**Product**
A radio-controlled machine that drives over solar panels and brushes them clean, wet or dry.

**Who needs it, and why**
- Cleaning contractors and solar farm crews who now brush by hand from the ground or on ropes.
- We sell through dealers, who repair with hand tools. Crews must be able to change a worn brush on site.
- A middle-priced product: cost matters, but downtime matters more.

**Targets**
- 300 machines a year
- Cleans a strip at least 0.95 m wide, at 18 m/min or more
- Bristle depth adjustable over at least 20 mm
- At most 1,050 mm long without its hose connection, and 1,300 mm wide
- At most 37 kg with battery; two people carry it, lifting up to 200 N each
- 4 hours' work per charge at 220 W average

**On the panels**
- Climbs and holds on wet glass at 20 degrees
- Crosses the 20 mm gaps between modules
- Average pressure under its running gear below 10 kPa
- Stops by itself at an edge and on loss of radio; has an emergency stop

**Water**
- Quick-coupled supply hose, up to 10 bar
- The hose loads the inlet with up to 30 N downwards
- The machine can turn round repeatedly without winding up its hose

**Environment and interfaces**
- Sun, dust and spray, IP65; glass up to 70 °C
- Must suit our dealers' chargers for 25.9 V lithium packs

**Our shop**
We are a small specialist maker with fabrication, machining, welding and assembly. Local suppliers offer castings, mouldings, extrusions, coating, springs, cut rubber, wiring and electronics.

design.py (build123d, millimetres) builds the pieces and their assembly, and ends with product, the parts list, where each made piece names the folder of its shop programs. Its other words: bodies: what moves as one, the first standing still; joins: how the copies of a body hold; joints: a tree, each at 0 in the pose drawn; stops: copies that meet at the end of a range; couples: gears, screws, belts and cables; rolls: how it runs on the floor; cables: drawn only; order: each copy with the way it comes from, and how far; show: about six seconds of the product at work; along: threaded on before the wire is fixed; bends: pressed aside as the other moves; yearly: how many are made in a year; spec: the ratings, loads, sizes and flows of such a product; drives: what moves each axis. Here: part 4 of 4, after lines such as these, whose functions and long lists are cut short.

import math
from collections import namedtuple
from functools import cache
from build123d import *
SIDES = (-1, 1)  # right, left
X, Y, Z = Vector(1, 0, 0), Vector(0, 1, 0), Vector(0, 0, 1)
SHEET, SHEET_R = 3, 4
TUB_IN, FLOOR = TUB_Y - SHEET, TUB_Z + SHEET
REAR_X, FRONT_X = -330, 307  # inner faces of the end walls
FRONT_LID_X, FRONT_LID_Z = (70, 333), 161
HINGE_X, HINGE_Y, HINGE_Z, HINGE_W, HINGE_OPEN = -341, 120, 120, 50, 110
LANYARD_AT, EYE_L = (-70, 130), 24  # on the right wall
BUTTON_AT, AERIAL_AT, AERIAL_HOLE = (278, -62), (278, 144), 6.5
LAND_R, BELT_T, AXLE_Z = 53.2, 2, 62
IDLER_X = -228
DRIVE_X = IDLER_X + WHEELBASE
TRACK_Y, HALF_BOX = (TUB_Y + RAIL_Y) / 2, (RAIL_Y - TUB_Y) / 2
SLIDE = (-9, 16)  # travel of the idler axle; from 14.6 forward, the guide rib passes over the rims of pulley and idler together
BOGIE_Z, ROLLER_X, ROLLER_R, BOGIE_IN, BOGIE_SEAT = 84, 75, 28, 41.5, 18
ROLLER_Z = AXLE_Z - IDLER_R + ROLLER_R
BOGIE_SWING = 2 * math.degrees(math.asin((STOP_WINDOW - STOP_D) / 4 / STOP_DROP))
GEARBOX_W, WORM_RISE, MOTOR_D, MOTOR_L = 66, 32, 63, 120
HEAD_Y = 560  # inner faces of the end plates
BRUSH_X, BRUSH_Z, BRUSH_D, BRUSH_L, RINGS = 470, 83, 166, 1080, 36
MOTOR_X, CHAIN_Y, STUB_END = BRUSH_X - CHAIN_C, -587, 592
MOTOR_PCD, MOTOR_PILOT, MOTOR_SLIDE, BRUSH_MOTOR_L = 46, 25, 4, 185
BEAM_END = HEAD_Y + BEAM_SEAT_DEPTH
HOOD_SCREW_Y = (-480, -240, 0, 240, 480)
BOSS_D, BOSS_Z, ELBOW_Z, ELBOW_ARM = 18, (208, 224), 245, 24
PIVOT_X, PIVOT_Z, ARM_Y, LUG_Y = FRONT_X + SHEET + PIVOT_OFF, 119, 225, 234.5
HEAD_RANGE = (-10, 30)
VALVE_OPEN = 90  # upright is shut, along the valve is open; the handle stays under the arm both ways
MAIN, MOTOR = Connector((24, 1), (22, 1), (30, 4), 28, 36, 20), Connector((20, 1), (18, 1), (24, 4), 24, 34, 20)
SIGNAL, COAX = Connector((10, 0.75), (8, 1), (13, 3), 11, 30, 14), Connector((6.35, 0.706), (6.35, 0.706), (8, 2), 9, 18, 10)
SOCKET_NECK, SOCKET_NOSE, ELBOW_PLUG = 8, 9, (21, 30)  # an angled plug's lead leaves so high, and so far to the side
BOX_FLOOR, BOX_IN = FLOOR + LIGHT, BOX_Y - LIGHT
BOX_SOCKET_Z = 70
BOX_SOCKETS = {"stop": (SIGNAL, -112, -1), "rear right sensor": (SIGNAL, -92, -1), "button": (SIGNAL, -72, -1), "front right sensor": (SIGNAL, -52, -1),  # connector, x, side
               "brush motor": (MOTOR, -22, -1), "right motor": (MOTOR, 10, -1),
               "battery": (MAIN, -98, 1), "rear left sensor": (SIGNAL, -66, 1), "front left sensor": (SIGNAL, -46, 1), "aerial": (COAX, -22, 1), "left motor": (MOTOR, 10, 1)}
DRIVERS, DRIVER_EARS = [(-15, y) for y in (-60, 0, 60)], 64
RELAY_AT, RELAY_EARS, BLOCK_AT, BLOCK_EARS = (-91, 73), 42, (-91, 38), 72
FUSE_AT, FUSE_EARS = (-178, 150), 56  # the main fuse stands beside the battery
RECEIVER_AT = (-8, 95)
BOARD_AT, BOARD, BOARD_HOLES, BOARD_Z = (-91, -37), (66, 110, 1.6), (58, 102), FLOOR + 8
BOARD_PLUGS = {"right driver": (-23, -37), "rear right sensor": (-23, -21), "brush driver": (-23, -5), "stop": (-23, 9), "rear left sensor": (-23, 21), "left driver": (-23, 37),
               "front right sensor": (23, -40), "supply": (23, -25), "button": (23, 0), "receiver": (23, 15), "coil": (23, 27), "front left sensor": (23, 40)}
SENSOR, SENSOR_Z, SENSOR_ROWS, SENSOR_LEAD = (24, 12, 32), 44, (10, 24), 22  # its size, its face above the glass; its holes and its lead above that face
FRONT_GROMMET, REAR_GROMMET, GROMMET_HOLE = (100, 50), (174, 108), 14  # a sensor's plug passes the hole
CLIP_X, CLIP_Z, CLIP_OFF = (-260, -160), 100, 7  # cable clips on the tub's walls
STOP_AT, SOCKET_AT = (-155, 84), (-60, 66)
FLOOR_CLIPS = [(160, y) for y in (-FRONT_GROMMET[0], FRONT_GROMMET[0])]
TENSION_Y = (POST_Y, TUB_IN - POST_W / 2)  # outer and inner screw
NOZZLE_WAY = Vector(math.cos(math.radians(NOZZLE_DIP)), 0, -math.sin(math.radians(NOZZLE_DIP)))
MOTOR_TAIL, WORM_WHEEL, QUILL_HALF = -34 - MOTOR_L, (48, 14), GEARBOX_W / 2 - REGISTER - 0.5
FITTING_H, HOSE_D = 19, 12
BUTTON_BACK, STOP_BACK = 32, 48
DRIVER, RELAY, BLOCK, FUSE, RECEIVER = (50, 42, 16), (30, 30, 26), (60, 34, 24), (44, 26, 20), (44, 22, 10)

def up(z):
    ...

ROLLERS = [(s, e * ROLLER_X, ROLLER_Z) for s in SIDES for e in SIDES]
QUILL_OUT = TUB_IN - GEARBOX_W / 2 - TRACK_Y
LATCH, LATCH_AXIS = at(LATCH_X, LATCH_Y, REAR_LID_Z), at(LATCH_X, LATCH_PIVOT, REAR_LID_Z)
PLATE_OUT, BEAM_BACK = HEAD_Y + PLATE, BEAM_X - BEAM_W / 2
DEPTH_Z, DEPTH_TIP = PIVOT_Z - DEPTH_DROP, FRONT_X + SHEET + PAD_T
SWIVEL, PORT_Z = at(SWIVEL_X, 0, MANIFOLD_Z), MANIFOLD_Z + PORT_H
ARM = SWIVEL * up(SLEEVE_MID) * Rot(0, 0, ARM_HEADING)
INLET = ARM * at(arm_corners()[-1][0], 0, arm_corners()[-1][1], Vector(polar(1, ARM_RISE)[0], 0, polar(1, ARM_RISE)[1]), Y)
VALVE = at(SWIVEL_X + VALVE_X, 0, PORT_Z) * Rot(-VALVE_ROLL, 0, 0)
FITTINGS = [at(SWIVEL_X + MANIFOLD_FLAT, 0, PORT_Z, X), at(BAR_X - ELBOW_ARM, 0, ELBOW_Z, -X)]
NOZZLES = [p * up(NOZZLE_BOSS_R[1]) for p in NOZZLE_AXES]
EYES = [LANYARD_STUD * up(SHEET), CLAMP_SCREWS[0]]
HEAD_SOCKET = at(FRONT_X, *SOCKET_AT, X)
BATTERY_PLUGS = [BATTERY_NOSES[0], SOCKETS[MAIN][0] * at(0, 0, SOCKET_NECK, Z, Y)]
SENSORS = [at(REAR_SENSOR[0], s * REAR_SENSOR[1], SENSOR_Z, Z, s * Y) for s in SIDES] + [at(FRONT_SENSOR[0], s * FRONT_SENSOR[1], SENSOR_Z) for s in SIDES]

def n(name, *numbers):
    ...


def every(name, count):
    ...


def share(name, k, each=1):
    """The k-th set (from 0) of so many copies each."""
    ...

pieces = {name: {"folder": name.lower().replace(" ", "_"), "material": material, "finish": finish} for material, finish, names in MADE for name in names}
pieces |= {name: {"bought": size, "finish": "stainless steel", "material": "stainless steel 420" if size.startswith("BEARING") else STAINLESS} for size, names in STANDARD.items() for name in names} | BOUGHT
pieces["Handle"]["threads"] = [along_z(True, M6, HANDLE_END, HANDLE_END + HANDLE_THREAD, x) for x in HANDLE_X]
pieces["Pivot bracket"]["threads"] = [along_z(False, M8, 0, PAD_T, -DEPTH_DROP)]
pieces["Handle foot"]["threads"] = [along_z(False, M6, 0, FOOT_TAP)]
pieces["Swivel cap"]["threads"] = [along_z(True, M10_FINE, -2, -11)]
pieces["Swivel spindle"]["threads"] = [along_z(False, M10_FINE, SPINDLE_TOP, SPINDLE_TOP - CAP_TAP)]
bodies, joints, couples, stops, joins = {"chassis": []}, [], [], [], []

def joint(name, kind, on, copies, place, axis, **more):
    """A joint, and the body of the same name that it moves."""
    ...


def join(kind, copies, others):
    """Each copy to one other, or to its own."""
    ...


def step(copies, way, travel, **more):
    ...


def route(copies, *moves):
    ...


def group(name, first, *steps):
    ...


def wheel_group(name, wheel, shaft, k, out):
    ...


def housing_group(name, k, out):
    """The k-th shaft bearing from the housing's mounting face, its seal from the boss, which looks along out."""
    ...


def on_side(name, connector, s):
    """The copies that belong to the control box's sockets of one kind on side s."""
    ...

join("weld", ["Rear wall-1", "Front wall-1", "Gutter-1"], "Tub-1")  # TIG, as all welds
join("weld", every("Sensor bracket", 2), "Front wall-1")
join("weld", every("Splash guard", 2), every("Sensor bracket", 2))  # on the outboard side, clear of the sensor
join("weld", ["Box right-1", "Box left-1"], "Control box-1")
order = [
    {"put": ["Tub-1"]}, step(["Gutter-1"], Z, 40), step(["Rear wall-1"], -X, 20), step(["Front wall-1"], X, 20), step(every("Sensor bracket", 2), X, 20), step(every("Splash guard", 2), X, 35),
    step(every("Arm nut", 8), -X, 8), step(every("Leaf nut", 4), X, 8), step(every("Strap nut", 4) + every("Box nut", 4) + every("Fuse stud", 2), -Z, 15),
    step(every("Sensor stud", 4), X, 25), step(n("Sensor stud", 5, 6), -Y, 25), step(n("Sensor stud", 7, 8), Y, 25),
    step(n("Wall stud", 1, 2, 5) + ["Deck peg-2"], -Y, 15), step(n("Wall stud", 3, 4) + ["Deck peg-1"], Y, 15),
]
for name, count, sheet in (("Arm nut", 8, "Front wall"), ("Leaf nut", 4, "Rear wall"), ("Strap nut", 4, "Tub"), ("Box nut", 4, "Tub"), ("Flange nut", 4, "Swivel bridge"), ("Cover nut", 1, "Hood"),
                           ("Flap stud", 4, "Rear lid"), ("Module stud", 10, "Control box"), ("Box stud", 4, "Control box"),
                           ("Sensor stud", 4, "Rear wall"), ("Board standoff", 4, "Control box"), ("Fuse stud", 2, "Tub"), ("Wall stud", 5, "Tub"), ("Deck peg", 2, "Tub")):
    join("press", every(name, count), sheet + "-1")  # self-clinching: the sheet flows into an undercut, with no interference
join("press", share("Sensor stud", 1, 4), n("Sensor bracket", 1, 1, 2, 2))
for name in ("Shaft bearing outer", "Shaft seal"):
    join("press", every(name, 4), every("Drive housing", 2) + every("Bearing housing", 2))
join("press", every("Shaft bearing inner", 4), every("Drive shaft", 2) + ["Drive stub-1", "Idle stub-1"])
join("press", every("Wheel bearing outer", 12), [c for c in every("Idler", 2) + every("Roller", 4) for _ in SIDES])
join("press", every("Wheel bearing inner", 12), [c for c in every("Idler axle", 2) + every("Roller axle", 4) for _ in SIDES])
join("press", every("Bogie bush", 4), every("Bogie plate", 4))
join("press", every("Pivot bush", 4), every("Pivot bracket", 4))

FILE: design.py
for k, (s, hand) in enumerate(zip(SIDES, ("right", "left"))):
    out, y, rail, deck = s * Y, s * TRACK_Y, f"{hand.title()} rail-1", f"{hand.title()} deck-1"
    pulley, shaft, idler, idler_axle, belt = (f"{name}-{k + 1}" for name in ("Drive pulley", "Drive shaft", "Idler", "Idler axle", "Track belt"))
    clips, brackets, threads, nuts, screws, plates = (share(name, k, 2) for name in ("Circlip", "Tension bracket", "Bracket nut", "Idler nut", "Tension screw", "Bogie plate"))
    joint(f"{hand} track", "hinge", "chassis", [pulley, shaft, *clips, *[f"{name}-{k + 1}" for name in ("Shaft bearing inner", "Rail bearing inner", "Collar screw", "Track motor output", "Pulley key", "Motor key")]], (DRIVE_X, y, AXLE_Z), Y)
    joint(f"{hand} tensioner", "slide", "chassis", [idler_axle, *brackets, *threads, *nuts, *share("Idler spacer", k, 2), *share("Wheel bearing inner", k, 2)], (IDLER_X, y, AXLE_Z), X,
          range=list(SLIDE), holds_by=[brackets[0], rail])
    joint(f"{hand} idler", "hinge", f"{hand} tensioner", [idler, *share("Wheel bearing outer", k, 2)], (IDLER_X, y, AXLE_Z), Y)
    for where, screw, collar, at_y in zip(("outer", "inner"), screws, share("Tension nut", k, 2), TENSION_Y):
        joint(f"{hand} {where} tension screw", "hinge", "chassis", [screw, collar], (REAR_X, s * at_y, AXLE_Z), X, range=[-360 * SLIDE[1], -360 * SLIDE[0]])
    couples += [{"follows": f"{hand} tensioner", "drive": f"{hand} outer tension screw", "ratio": -1 / 360, "between": [threads[0], screws[0]]},
                {"follows": f"{hand} inner tension screw", "drive": f"{hand} tensioner", "ratio": -360, "between": [screws[1], threads[1]]}]  # both screws are turned by hand, equally
    joint(f"{hand} bogie", "hinge", "chassis", [*plates, *share("Bogie bush", k, 2), *share("Roller axle", k, 2), *share("Roller spacer", k, 4), *share("Roller screw", k, 4), *share("Wheel bearing inner", k + 1, 4)],
          (0, y, BOGIE_Z), Y, range=[-BOGIE_SWING, BOGIE_SWING], holds_by="load")
    stops += [{"joint": f"{hand} bogie", "at": e * BOGIE_SWING, "between": [plates[0], f"Stop pin-{k + 1}"]} for e in SIDES]
    stops += [{"joint": f"{hand} tensioner", "at": end, "between": [idler_axle, rail]} for end in SLIDE]
    couples.append({"follows": f"{hand} idler", "drive": f"{hand} track", "between": [idler, pulley], "belt": belt})
    join("snap", clips, shaft)
    join("weld", threads, brackets)
    order += [group(bracket, bracket, step([nut], X, 10)) for bracket, nut in zip(brackets, threads)]
    join("press", share("Rail nut", k, 2), rail)
    join("press", share("Deck nut", k, 3), deck)
    for j, end in enumerate(("rear", "front"), 2 * k):
        joint(f"{hand} {end} roller", "hinge", f"{hand} bogie", [f"Roller-{j + 1}", *share("Wheel bearing outer", j + 2, 2)], (ROLLERS[j][1], y, ROLLER_Z), Y)
        couples.append({"follows": f"{hand} {end} roller", "drive": f"{hand} track", "between": [f"Roller-{j + 1}", pulley], "belt": belt})
        order.append(wheel_group(f"roller {j + 1}", f"Roller-{j + 1}", f"Roller axle-{j + 1}", j + 2, out))
        order[-1]["steps"] += [step(n("Roller spacer", 2 * j + 1), -out, 10), step(n("Roller spacer", 2 * j + 2), out, 10)]
    order += [
        housing_group(f"Drive housing-{k + 1}", k + 1, out),
        group(f"{hand} shaft", f"@housing {k + 1}", step([shaft], out, 80)),
        step([f"@{hand} shaft"], out, 200), step(n("Motor key", k + 1), X, 10),
        route(n("Track motor", k + 1) + n("Track motor output", k + 1), -55 * out, 12 * X, 150 * Z), step(share("Gearbox screw", k, 4), -out, 90),
        step(clips[:1], out, 150), step(n("Pulley key", k + 1), X, 10), step([pulley], out, 150), step(clips[1:], out, 60),
        step([f"Rail bearing {part}-{k + 1}" for part in ("housing", "outer", "inner")], out, 30),
        step(n("Stop pin", k + 1), out, 150), step(n("Stop pin screw", k + 1), -out, 25),
        group(f"{hand} outer plate", plates[1], step(n("Bogie bush", 2 * k + 2), -out, 12)),
        group(f"{hand} bogie", plates[0], step(n("Bogie bush", 2 * k + 1), out, 12), step(n("Bogie axle", k + 1), out, 60),
              step([f"@roller {2 * k + 1}"], out, 20), step([f"@roller {2 * k + 2}"], out, 20), step(n("Roller screw", 4 * k + 1, 4 * k + 3), -out, 25),
              step([f"@{hand} outer plate"], out, 50), step(n("Roller screw", 4 * k + 2, 4 * k + 4), out, 25)),
        step([f"@{hand} bogie"], out, 180),
        wheel_group(f"{hand} idler", idler, idler_axle, k, out),
    ]
    order[-1]["steps"] += [step(n("Idler spacer", 2 * k + 1), -out, 50), step(n("Idler spacer", 2 * k + 2), out, 50)]
    order += [
        step([f"@{hand} idler"], out, 180), step(["@" + brackets[1]], -out, 25), step(nuts[1:], -out, 25),  # 9 N m, once the track is tight
        step(n("Bogie washer", 2 * k + 2), -out, 25), step(n("Bogie nut", 2 * k + 2), -out, 25),  # 18 N m, as the outer one
        step([belt, f"Track tread-{k + 1}"], out, 130),  # slipped on with the idler fully forward
        group(f"{hand} rail", rail, step(share("Rail nut", k, 2), -X, 10)),
        step([f"@{hand} rail"], out, 70), step(share("Rail screw", k, 2), X, 20), step(n("Bogie washer", 2 * k + 1), out, 30), step(n("Bogie nut", 2 * k + 1), out, 30),
        step(share("Rail housing washer", k, 2), out, 30), step(share("Rail housing screw", k, 2), out, 30), route(share("Rail housing nut", k, 2), -10 * out, -40 * Z),
        step(n("Collar screw", k + 1), Z, 80),  # the rail's bearing is tightened last, where the shaft has put it
        group(f"{hand} deck", deck, step(share("Deck nut", k, 3), out, 10)), route([f"@{hand} deck"], 8 * out, 60 * Z), step(share("Deck screw", k, 3), -out, 20),
        step(n("Corner post", k + 1), out, 30), step(share("Post end screw", k, 2), -X, 40), step(share("Post side screw", k, 2), out, 40),
        step(share("Post washer", k, 2), -out, 20), step(share("Post nut", k, 2), -out, 20),
        step(["@" + brackets[0]], out, 30), step(nuts[:1], out, 30), step(n("Tension nut", 2 * k + 1), out, 30), step(n("Tension nut", 2 * k + 2), Z, 100), step(screws, -X, 80),
        group(f"{hand} handle", f"Handle-{k + 1}", {"put": n("Handle grip", k + 1), "in_place": "opened"}, step(share("Handle foot", k, 2), -Z, 35)), step([f"@{hand} handle"], Z, 25),
        route(share("Handle nut", k, 2), -15 * Z, 25 * out),
    ]

HOOD = ["Hood-1", "Spray bar-1", "Feed boss-1", *every("Hood cheek", 2), *every("Bar end", 2), *every("Nozzle boss", 4)]
joint("head", "hinge", "chassis", [
    "Head beam-1", "Drive plate-1", "Idle plate-1", "Brush motor-1", "Chain-1", "Case gasket-1", "Chain case-1", "Feed elbow-1", "Cover nut-1", "Cover screw-1", "Hose fitting-2", "Fitting collar-2", *HOOD,
    *[c for name in ("Shaft bearing outer", "Shaft seal", "Pivot bracket", "Pivot bush") for c in n(name, 3, 4)], *every("Bearing housing", 2), *every("Bearing shim", 2),
    *[c for name, count in (("Beam screw", 4), ("Brush housing screw", 8), ("Motor washer", 4), ("Motor screw", 4), ("Case screw", 4), ("Flush plug", 2), ("Nozzle", 4), ("Hood slot nut", 5),
                            ("Hood washer", 5), ("Hood screw", 5), ("Lug slot nut", 8), ("Lug screw", 8)) for c in every(name, count)]],
      (PIVOT_X, 0, PIVOT_Z), -Y, range=list(HEAD_RANGE), after={"right depth": 2130, "left depth": 2130}, holds_by="hand")  # its weight keeps it on the depth screws; a hand or an obstacle lifts it
# Each depth screw is backed out to sink the bristles, and locked by its nut. The nut is slackened first, and screwing in lifts the brush off the glass
for k, (s, hand) in enumerate(zip(SIDES, ("right", "left")), 1):
    joint(f"{hand} head pin", "hinge", "chassis", [f"Head pin-{k}", f"Pin clip-{k}"], (PIVOT_X, s * ARM_Y, PIVOT_Z), Y, range=[-6.2, 38])  # until its clip meets the bracket or a screw
    joint(f"{hand} depth", "screw", "head", [f"Depth screw-{k}", f"Depth nut-{k}"], (BEAM_BACK, s * LUG_Y, DEPTH_Z), X, pitch=1.25, range=[0, 2130], holds_by=[f"Depth nut-{k}", f"Pivot bracket-{k + 2}"])
stops += [{"joint": "head", "at": HEAD_RANGE[0], "between": ["Depth screw-1", "Pivot bracket-1"]}, {"joint": "head", "at": HEAD_RANGE[1], "between": ["Pivot bracket-3", "Pivot bracket-1"]}]
joint("brush motor", "hinge", "head", ["Brush motor shaft-1", "Sprocket-1", "Sprocket key-1", "Set screw-1"], (MOTOR_X, CHAIN_Y, BRUSH_Z), Y)
joint("brush", "hinge", "head", ["Brush-1", "Drive stub-1", "Idle stub-1", "Sprocket-2", "Sprocket key-2", "Set screw-2", *every("Cross pin", 2), *n("Shaft bearing inner", 3, 4)], (BRUSH_X, 0, BRUSH_Z), Y)
couples.append({"follows": "brush", "drive": "brush motor", "between": ["Sprocket-2", "Sprocket-1"], "belt": "Chain-1"})
STEM = (VALVE * Pos(0, -1, 0)).position - VALVE.position
joint("valve", "hinge", "chassis", ["Valve lever-1", "Valve grip-1"], VALVE.position, STEM, range=[0, VALVE_OPEN], holds_by=["Valve lever-1", "Valve body-1"])
joint("swivel", "hinge", "chassis", ["Swivel sleeve-1", "Hose arm-1", "Inlet coupling-1", *every("Swivel bush", 2)], ARM.position, Z, holds_by="load")  # it turns all round over the valve's handle, open or shut
joint("lid", "hinge", "chassis", ["Rear lid-1", "Rear gasket-1", "Latch housing-1", "Latch clamp-1", "Lanyard eye-2", *every("Latch screw", 2), *every("Hinge flap", 2), *every("Flap stud", 4), *every("Flap nut", 4)],
      (HINGE_X, 0, HINGE_Z), -Y, range=[0, HINGE_OPEN], after={"swivel": -90}, holds_by="hand")
stops.append({"joint": "lid", "at": HINGE_OPEN, "between": ["Hinge flap-1", "Hinge leaf-1"]})  # the lanyard is taut here, and takes a push
joint("latch", "hinge", "lid", ["Latch lever-1", "Latch cam-1", "Latch screw-3"], LATCH_AXIS.position, Z, range=[0, 90], holds_by=["Latch lever-1", "Latch housing-1"])  # once turned, the lever folds into its bed and clicks in

join("weld", ["Feed boss-1", *every("Bar end", 2), *every("Nozzle boss", 4), "Hood-1"], "Spray bar-1")
join("weld", every("Hood cheek", 2), "Hood-1")
join("weld", ["Hose arm-1"], "Swivel sleeve-1")  # before the sleeve's seats and seal bore are finished
join("press", ["Tube fitting-1", "Valve body-1"], "Valve hose-1")  # pushed in: each socket's seal and collet grip the tube
join("press", every("Swivel bush", 2), "Swivel sleeve-1")
join("press", every("Cross pin", 2), ["Drive stub-1", "Idle stub-1"])
join("snap", every("Pin clip", 2), every("Head pin", 2))
join("snap", every("Grommet", 4), 2 * ["Rear wall-1"] + 2 * ["Front wall-1"])
join("glue", ["Front gasket-1", "Rear gasket-1", "Box gasket-1", "Battery pad-1", "Receiver-1"], ["Front lid-1", "Rear lid-1", "Box lid-1", "Battery strap-1", "Control box-1"])  # self-adhesive
join("glue", every("Cable clip", 6), "Tub-1")
join("glue", every("Handle grip", 2), every("Handle", 2))

ARM_WAY, INLET_WAY = ((p * Pos(*way)).position - p.position for p, way in ((ARM, X), (INLET, Z)))
order += [
    step(n("Edge sensor", 1, 2), -X, 25), step(["Edge sensor-3"], Y, 25), step(["Edge sensor-4"], -Y, 25), step(every("Sensor nut", 4), -X, 15), step(n("Sensor nut", 5, 6), Y, 15), step(n("Sensor nut", 7, 8), -Y, 15),
    step(n("Grommet", 1, 2), -X, 15), step(n("Grommet", 3, 4), X, 15), step(n("Cable clip", 1, 2), Y, 20), step(n("Cable clip", 3, 4), -Y, 20), step(n("Cable clip", 5, 6), Z, 140),
    step(["Fuse holder-1"], Z, 140), step(every("Fuse nut", 2), Z, 140),
    step(["Socket-4"], -X, 25), step(["Socket nut-4"], X, 22), step(["Stop button-1"], -X, 55), step(["Button nut-2"], X, 55),
    group("box lid", "Box lid-1", step(["Box gasket-1"], -Z, 20)),
    group("control box", "Control box-1", step(["Box right-1"], -Y, 30), step(["Box left-1"], Y, 30), step(every("Module stud", 10) + every("Box stud", 4) + every("Board standoff", 4), -Z, 15),
          step(every("Motor driver", 3) + ["Contactor-1", "Fuse block-1", "Receiver-1", "Controller board-1"], Z, 80), step(every("Module nut", 10) + every("Board screw", 4), Z, 80),
          *[step(on_side("Socket", MOTOR, s) + on_side("Signal socket", SIGNAL, s) + on_side("Battery socket", MAIN, s) + on_side("Aerial socket", COAX, s), -s * Y, 20) for s in SIDES],
          *[step(on_side("Socket nut", MOTOR, s) + on_side("Signal socket nut", SIGNAL, s) + on_side("Battery socket nut", MAIN, s), s * Y, 20) for s in SIDES], step(["Aerial nut-2"], Y, 20),
          step(every("Box post", 4), Z, 80), step(["@box lid"], Z, 20), step(every("Sealing washer", 4), Z, 5), step(every("Box lid screw", 4), Z, 15)),  # wired, tested and shut on the bench
    step(["@control box"], Z, 140), step(every("Box floor screw", 4), Z, 140),
    *[step(on_side("Motor plug", MOTOR, s) + on_side("Signal plug", SIGNAL, s) + on_side("Aerial plug", COAX, s), s * Y, 12) for s in SIDES],
    group("bridge", "Swivel bridge-1", step(every("Flange nut", 4), -Z, 35)), step(["@bridge"], Z, 40), step(n("Bridge nut", 1, 2), Y, 15), step(n("Bridge nut", 3, 4), -Y, 15),
    step(["Battery tray-1"], Z, 140), step(["Battery-1"], Z, 140), group("strap", "Battery strap-1", step(["Battery pad-1"], -Z, 110)), step(["@strap"], Z, 140), step(every("Strap screw", 4), Z, 140),
    step(["Socket cap-1"], -Y, 12), step(every("Battery plug", 2), Y, 10), step(["Lanyard eye-1"], Y, 15), step(["Lanyard nut-1"], Y, 15),

    *[group(f"bracket {k}", f"Pivot bracket-{k}", step(n("Pivot bush", k), s * Y, 35)) for k, s in enumerate(2 * SIDES, 1)],
    step(["@bracket 1"], X, 20), step(["@bracket 2"], X, 20), step(every("Arm screw", 8), X, 40),
    group("hood", "Spray bar-1", step(["Feed boss-1"], Z, 20), step(["Bar end-1"], -Y, 20), step(["Bar end-2"], Y, 20), step(every("Nozzle boss", 4), NOZZLE_WAY, 15), step(["Hood-1"], -X, 30),
          step(["Hood cheek-1"], -Y, 10), step(["Hood cheek-2"], Y, 10), step(["Cover nut-1"], Y, 10), step(["Flush plug-1"], -Y, 20), step(["Flush plug-2"], Y, 20),
          step(every("Nozzle", 4), NOZZLE_WAY, 15), step(["Feed elbow-1"], Z, 15), step(["Hose fitting-2", "Fitting collar-2"], -X, 15)),
    group("drive stub", "Drive stub-1", step(["Cross pin-1"], Z, 45)), group("idle stub", "Idle stub-1", step(["Cross pin-2"], Z, 45)),
    housing_group("Bearing housing-1", 3, Y), housing_group("Bearing housing-2", 4, -Y),
    # each stub is pressed home on the bench, with the inner ring on a tube; nothing is pressed once the head is built
    group("drive bearing", "@housing 3", step(["@drive stub"], Y, 60), step(["Bearing shim-1"], -Y, 40)), group("idle bearing", "@housing 4", step(["@idle stub"], -Y, 25), step(["Bearing shim-2"], Y, 10)),
    group("drive end", "Drive plate-1", step(["@drive bearing"], Y, 40), step(share("Brush housing screw", 0, 4), Y, 25),
          step(["Brush motor-1", "Brush motor shaft-1"], Y, 45), step(every("Motor washer", 4), -Y, 35), step(every("Motor screw", 4), -Y, 35)),
    group("idle end", "Idle plate-1", step(["@idle bearing"], -Y, 15), step(share("Brush housing screw", 1, 4), -Y, 25)),
    group("head", "Head beam-1", *[step(n("Lug slot nut", *pair), s * Y, 400) for s, pair in ((-1, (3, 4)), (-1, (1, 2)), (1, (5, 6)), (1, (7, 8)))],
          *[step(n("Hood slot nut", k), -Y, round(y + BEAM_END + 20)) for k, y in list(enumerate(HOOD_SCREW_Y, 1))[::-1]],
          step(["@bracket 3"], -X, 20), step(["@bracket 4"], -X, 20), step(every("Lug screw", 8), -X, 40), step(every("Depth nut", 2), X, 30), step(every("Depth screw", 2), X, 50),
          step(["@drive end"], -Y, 210), step(n("Beam screw", 1, 2), -Y, 30), step(["Brush-1"], Y, 55), step(["@idle end"], Y, 75), step(n("Beam screw", 3, 4), Y, 30),  # these two screws alone free the brush
          step(["Sprocket key-1"], Z, 10), step(["Sprocket key-2"], -Z, 10), step(every("Sprocket", 2), -Y, 35), step(["Set screw-1"], Z, 25), step(["Set screw-2"], -Z, 25),
          {"put": ["Chain-1"], "in_place": "opened"}, step(["Case gasket-1"], -Y, 40), step(["Chain case-1"], -Y, 40), step(every("Case screw", 4), -Y, 50),
          step(["@hood"], Z, 120), step(every("Hood washer", 5), Z, 90), step(every("Hood screw", 5), Z, 90), step(["Cover screw-1"], -Y, 45)),
    step(["Head plug-1"], X, 15),
    step(["@head"], X, 120), step(["Head pin-1"], Y, 40), step(["Head pin-2"], -Y, 40), step(["Pin washer-1"], -Y, 40), step(["Pin washer-2"], Y, 40), step(every("Pin clip", 2), Z, 45),

    group("front lid", "Front lid-1", step(["Front gasket-1"], -Z, 35), step(["Power button-1", "Aerial-1"], Z, 40), step(["Button nut-1", "Aerial nut-1"], -Z, 40)), step(["@front lid"], Z, 60),
    group("rear lid", "Rear lid-1", step(every("Flap stud", 4), X, 15), step(["Rear gasket-1"], -Z, 35), step(["Latch housing-1", "Latch lever-1"], Z, 30), step(["Latch clamp-1"], -Z, 30),
          step(["Lanyard eye-2"], -Z, 15), step(every("Latch screw", 2), -Z, 25), step(["Latch cam-1"], -Z, 15), step(["Latch screw-3"], -Z, 25), *[step([f"Hinge leaf-{k}", f"Hinge flap-{k}"], -X, 20) for k in (1, 2)], step(every("Flap nut", 4), -X, 15)),
    step(["@rear lid"], Z, 60), step(every("Leaf screw", 4), -X, 20),
    group("swivel", "Swivel spindle-1", step(["Swivel O ring-1"], Z, 45), step(["Swivel O ring-2"], Z, 25),
          step(["Valve body-1", "Valve lever-1", "Valve grip-1"], -X, 15),  # the valve is screwed in before the flange is on
          step(["Tube fitting-1"], Y, 15), step(["Valve hose-1"], Y, 25), step(["Hose fitting-1", "Fitting collar-1"], X, 15),
          step(["Swivel flange-1"], -Z, 10), step(every("Base screw", 4), -Z, 25)),
    step(["@swivel"], Z, 20), step(every("Flange screw", 4), Z, 110),
    group("hose arm", "Swivel sleeve-1", step(["Hose arm-1"], ARM_WAY, 15), step(["Swivel bush-1"], -Z, 12), step(["Swivel bush-2"], Z, 12), step(["Inlet coupling-1"], INLET_WAY, 20)),
    step(["@hose arm"], Z, 80), step(["Cap seal-1"], Z, 30), step(["Swivel cap-1"], Z, 30),
]


def lead(d, finish, *points):
    """A cable through (x, y, z, direction), on the chassis unless a body is named last."""
    return {"d": d, "finish": finish, "through": [[p[4] if len(p) > 4 else "chassis", list(p[:3]), list(p[3])] for p in points]}


def hop(d, finish, a, b, top):
    """From one terminal in the control box up and over to another."""
    way = Vector(b[0] - a[0], b[1] - a[1]).normalized()
    return lead(d, finish, (*a, Z), ((a[0] + b[0]) / 2, (a[1] + b[1]) / 2, top, way), (*b, -Z))


def socket_back(name):
    """Where a socket's leads leave it, inside the control box."""
    connector, x, s = BOX_SOCKETS[name]
    return x, s * (BOX_IN - connector.back), BOX_SOCKET_Z, -s * Y


def plug_tail(name):
    """Where a lead enters its plug, outside the control box."""
    connector, x, s = BOX_SOCKETS[name]
    return x, s * (BOX_IN + SOCKET_NECK + connector.length), BOX_SOCKET_Z, -s * Y


def over_box(name, r):
    """A lead that comes over the control box's lid turns down and back into its plug."""
    x, y, z, inward = plug_tail(name)
    return (x, y, z + 2 * r, -inward), (x, y - r * inward.Y, z + r, -Z), plug_tail(name)


def plug(name, dy=0):
    return BOARD_AT[0] + BOARD_PLUGS[name][0], BOARD_AT[1] + BOARD_PLUGS[name][1] + dy, BOARD_Z + BOARD[2]


def terminal(place, size, dx, dy, floor=BOX_FLOOR):
    return place[0] + dx, place[1] + dy, floor + size[2]


def down_to(end, way, high=BOX_SOCKET_Z, r=18):
    """A cable that runs along way at that height turns down onto a terminal."""
    way = way.normalized()
    return (end[0] - r * way.X, end[1] - r * way.Y, high, way), *[(*end[:2], high - r, -Z)] * (high - r > end[2] + 2), (*end, -Z)


def pigtail(d, finish, name, end, high=BOX_SOCKET_Z):
    """From a socket's back across the control box to a terminal."""
    start, r = socket_back(name), 3 * d + 1
    return lead(d, finish, start, *down_to(end, Vector(end[0] - start[0], end[1] - start[1]) + 0.5 * abs(end[0] - start[0]) * Vector(math.copysign(1, end[0] - start[0]), 0), high, r))


BLACK, RED, GREY = "black rubber", "red plastic", "grey plastic"
HANDS, MOTOR_Y, WALL_Y = list(zip(SIDES, ("right", "left"))), TRACK_Y + QUILL_OUT, TUB_IN - CLIP_OFF
PACK_END, BOX_END, HEAD_LEAD = ((p * Pos(0, ELBOW_PLUG[1], ELBOW_PLUG[0])).position for p in (*BATTERY_PLUGS, HEAD_SOCKET * up(SOCKET_NECK)))
MAIN_BACK = Vector(socket_back("battery")[:3])
SENSOR_ENDS = [(p * Pos(-SENSOR[0] / 2, 0, SENSOR_LEAD)).position for p in SENSORS]
LANYARD_ENDS = [(p * Pos(-EYE_L, 0, 2.3)).position for p in EYES]
DRIVER_OF = dict(zip(("right", "brush", "left"), DRIVERS))
HOSE_ENDS = [(p * up(3)).position for p in FITTINGS]

# Rail 25.9 V, 22 A rated, 44 A with all three motors at their peak: battery (60 A) > plug (60 A) > 6 mm2 pair > 50 A fuse beside the battery > plug (60 A) > contactor (70 A) > fuse block and minus bar (100 A).
#   From the block each driver (15 A, 30 A peak) has its own 20 A fuse and its own 2.5 mm2 pair, so a short takes out one branch at most, and never the controller. The fuses guard the wires, not the motors.
#   Track motors (7 A, limited to 14 A) and brush motor (8 A, limited to 16 A): each from its own driver on 1.5 mm2 cores and 25 A plugs, with three more cores for its Hall sensor; the brush has a second plug at the head.
#   Jam: each driver's grey lead brings its motor's Hall pulses to the controller, and the brush driver's also its current. A driven motor that stands for 0.5 s, or a brush that takes over 9 A for 3 s,
#   stops all three drives and flashes the ring lamp until the sticks are centred. Behind that, the thermal switch in the brush motor's winding opens its circuit at 120 C.
# Rail 25.9 V, 0.3 A: the contactor's input > 4 mm2 link > the block's separate 2 A fuse > 0.5 mm2 > 1 A fuse on the controller board > power button > 5 V converter, four edge sensors, ring lamp,
#   and the contactor's coil through the stop button, which so cuts all drives. Sensors and buttons each have an M8 plug on the control box.
# Rail 5 V, 0.1 A: controller, receiver, drivers' logic and Hall sensors. The aerial reaches the receiver by coax. The battery is charged at its own fused port, under the rear lid.
#   The receiver's lead ends in a JST PH plug, which mates with no 24 V header; the board's other leads end in JST XH
cables = [
    lead(HOSE_D, "#1d46e0 plastic", (*HOSE_ENDS[0], X), (FITTINGS[0].position.X + 24, 0, PORT_Z, X), (322, -38, 173, X), (372, -36, 192, Vector(1, 0.3, 0.7), "head"),
         (FITTINGS[1].position.X - 24, 0, ELBOW_Z, X, "head"), (*HOSE_ENDS[1], X, "head")),
    lead(2, "stainless steel", (*LANYARD_ENDS[0], -X), (-208, -150, 134, Vector(-1, 1)), (-231, -45, 134, Y), (-165, 12, 130, X), (*LANYARD_ENDS[1], X, "lid")),  # lanyard of the rear lid, lying slack

    lead(5.5, RED, (*PACK_END + 3 * Y, X), *down_to(terminal(FUSE_AT, FUSE, -13, 2, FLOOR), X, PACK_END.Z, 30)),
    lead(5.5, RED, (*terminal(FUSE_AT, FUSE, 11, -6, FLOOR), Z), (*BOX_END + 3 * Y, X)),
    lead(5.5, BLACK, (*PACK_END - 3 * Y, X), (-190, 138, 82, Vector(1, -0.12, -0.3)), (*BOX_END - 3 * Y, X)),
    lead(5.5, RED, (*MAIN_BACK - 3 * X, -Y), (*terminal(RELAY_AT, RELAY, -10, -3), -Z)),
    lead(5.5, BLACK, (*MAIN_BACK + 3 * X, -Y), *down_to(terminal(BLOCK_AT, BLOCK, -4, 2), -Y)),
    hop(5.5, RED, terminal(RELAY_AT, RELAY, 6, -2), terminal(BLOCK_AT, BLOCK, 6, -6), 71),
    hop(4.5, RED, terminal(RELAY_AT, RELAY, -12, -10), terminal(BLOCK_AT, BLOCK, -14, -7), 68),
    *[hop(3.5, colour, terminal(BLOCK_AT, BLOCK, 20 + e * 4, k * 12), terminal(place, DRIVER, -15 - e * 4, 7 - 7 * k), 68 - 3 * e)
      for k, place in enumerate(DRIVERS, -1) for colour, e in ((BLACK, -1), (RED, 1))],
    *[hop(2, colour, terminal(BLOCK_AT, BLOCK, dx, -13), plug("supply", pin), top) for colour, dx, pin, top in ((RED, -22, -1.25, 76), (BLACK, -4, 1.25, 72))],
    *[hop(3, GREY, plug(f"{name} driver"), terminal(place, DRIVER, -6, -14), top) for (name, place), top in zip(DRIVER_OF.items(), (60, 60, 80))],
    hop(3, GREY, plug("coil"), terminal(RELAY_AT, RELAY, 11, 9), 88), hop(3, GREY, terminal(RECEIVER_AT, RECEIVER, 2, -7), plug("receiver"), 88),
    *[pigtail(6, BLACK, f"{name} motor", terminal(place, DRIVER, 23 if name != "brush" else -2, 0)) for name, place in DRIVER_OF.items()],
    *[pigtail(3, GREY, name, plug(name), high) for name, high in (("stop", 74), ("rear right sensor", 68), ("button", 70), ("front right sensor", 69), ("rear left sensor", 86), ("front left sensor", 78))],
    pigtail(2.8, BLACK, "aerial", terminal(RECEIVER_AT, RECEIVER, -14, -8)),

    *[lead(7, BLACK, (DRIVE_X + MOTOR_TAIL, s * MOTOR_Y, AXLE_Z + WORM_RISE, -X), (32, s * 173, 76, Vector(-1, 0, -0.35)), plug_tail(f"{hand} motor")) for s, hand in HANDS],
    lead(7, BLACK, (FRONT_X - MOTOR.back, *SOCKET_AT, -X), (170, -62, 70, -X), (40, -70, 108, Vector(-1, -0.15, 0.15)), (-22, -122, 114, Vector(-0.15, -1)), *over_box("brush motor", 23)),
    lead(7, BLACK, (*HEAD_LEAD, -Y), (337, -190, 54, -Y), (336, -255, 56, Vector(0, -1, 0.15)), (327, -331, 83, Vector(0, -1, 0.15)), (MOTOR_X + 14, BRUSH_MOTOR_L - HEAD_Y, BRUSH_Z, -Y, "head")),
    *[lead(4, GREY, (*end, -s * Y), (-347, s * 230, 92, Vector(-0.15, -s, 0.45)), (-350, s * 189, 108, -s * Y), (REAR_X - 6, s * REAR_GROMMET[0], REAR_GROMMET[1], X), (REAR_X + 4, s * REAR_GROMMET[0], REAR_GROMMET[1], X),
           *[(x, s * WALL_Y, CLIP_Z, X) for x in (CLIP_X[0] - 5, CLIP_X[1] + 5)], (plug_tail(f"rear {hand} sensor")[0] - 24, s * 172, 82, Vector(1, -0.25 * s, -0.4)), plug_tail(f"rear {hand} sensor"))
      for (s, hand), end in zip(HANDS, SENSOR_ENDS[:2])],
    *[lead(4, GREY, (*end, -X), (322, s * 300, 58, -s * Y), (324, s * 180, 52, -s * Y), (327, s * 114, FRONT_GROMMET[1], -s * Y),
           *[(x, s * FRONT_GROMMET[0], FRONT_GROMMET[1], -X) for x in (FRONT_X + 6, FRONT_X - 4)], (clip[0] + 5, clip[1], FLOOR + CLIP_OFF, -X), (clip[0] - 5, clip[1], FLOOR + CLIP_OFF, -X),
           (plug_tail(f"front {hand} sensor")[0] + 20, s * 162, 34, -X), (plug_tail(f"front {hand} sensor")[0], s * 162, 55, Z), plug_tail(f"front {hand} sensor"))
      for (s, hand), end, clip in zip(HANDS, SENSOR_ENDS[2:], FLOOR_CLIPS)],
    lead(4, GREY, (REAR_X - SHEET + STOP_BACK, *STOP_AT, X), (-128, -162, BOX_SOCKET_Z, X), plug_tail("stop")),
    lead(4, GREY, (*BUTTON_AT, FRONT_LID_Z - BUTTON_BACK, -Z), (256, -56, 104, Vector(-1, 0.4)), (205, 10, 104, Vector(-1, 0.4)), (20, -50, 103, Vector(-1, -0.3)), (-72, -120, 103, -Y),
         *over_box("button", 16.5)),  # with slack, so that the front lid lifts off
    lead(3, BLACK, (*AERIAL_AT, FRONT_LID_Z - 12, -Z), (272, 118, 122, Vector(-0.4, -1, -0.3)), (205, 40, 104, -X), (30, 70, 103, Vector(-1, 0.2)), (-22, 115, 103, Y), *over_box("aerial", 16.5)),
]

product = {
    "name": "Tracked solar panel cleaning robot",
    "yearly": 300,
    "pieces": pieces, "bodies": bodies, "joins": joins, "joints": joints, "stops": stops, "couples": couples, "cables": cables, "order": order,
    "bends": [[f"Track tread-{k}", f"Idler-{k}"] for k in (1, 2)],  # the track has no stretch: the idler's travel takes up its slack
    "drives": [*[{"joint": f"{hand} track", "by": [f"Track motor-{k}", f"Track motor output-{k}"], "rated": 9, "peak": 18, "speed": 390} for k, hand in enumerate(("right", "left"), 1)],
               {"joint": "brush motor", "by": ["Brush motor-1", "Brush motor shaft-1"], "rated": 4.8, "peak": 10, "speed": 1500}],
    "rolls": {"along": [1, 0, 0], "wheels": [["right track", "Drive pulley-1"], ["left track", "Drive pulley-2"]]},  # it runs on the treads round these
    "show": [{"move": {"valve": VALVE_OPEN}, "seconds": 0.8}, {"move": {"roll": 500, "brush motor": 2160, "swivel": 50}, "seconds": 2.2, "steady": True},
             {"move": {"roll": 0, "brush motor": 3960, "swivel": -50}, "seconds": 2.2, "steady": True}, {"move": {"head": 25}, "seconds": 0.8}],
    "spec": {"grams": 37000, "volts": 25.9, "watts": 220, "run_hours": 4, "ip": 65,
             "loads": [{"on": "Inlet coupling-1", "newtons": 30, "way": [0, 0, -1]}, *[{"on": handle, "newtons": 200, "way": [0, 0, 1]} for handle in every("Handle", 2)]],
             "flows": [{"of": "water", "bar": 10, "in": list((INLET * up(38)).position), "out": list((FITTINGS[0] * up(8)).position), "open": {"valve": VALVE_OPEN}, "shut": {"valve": 0}, "bore": 5},
                       *[{"of": "water", "bar": 10, "in": list((FITTINGS[1] * up(8)).position), "out": list((p * up(4)).position), "bore": 4} for p in (NOZZLES[0], NOZZLES[-1])]]},
}
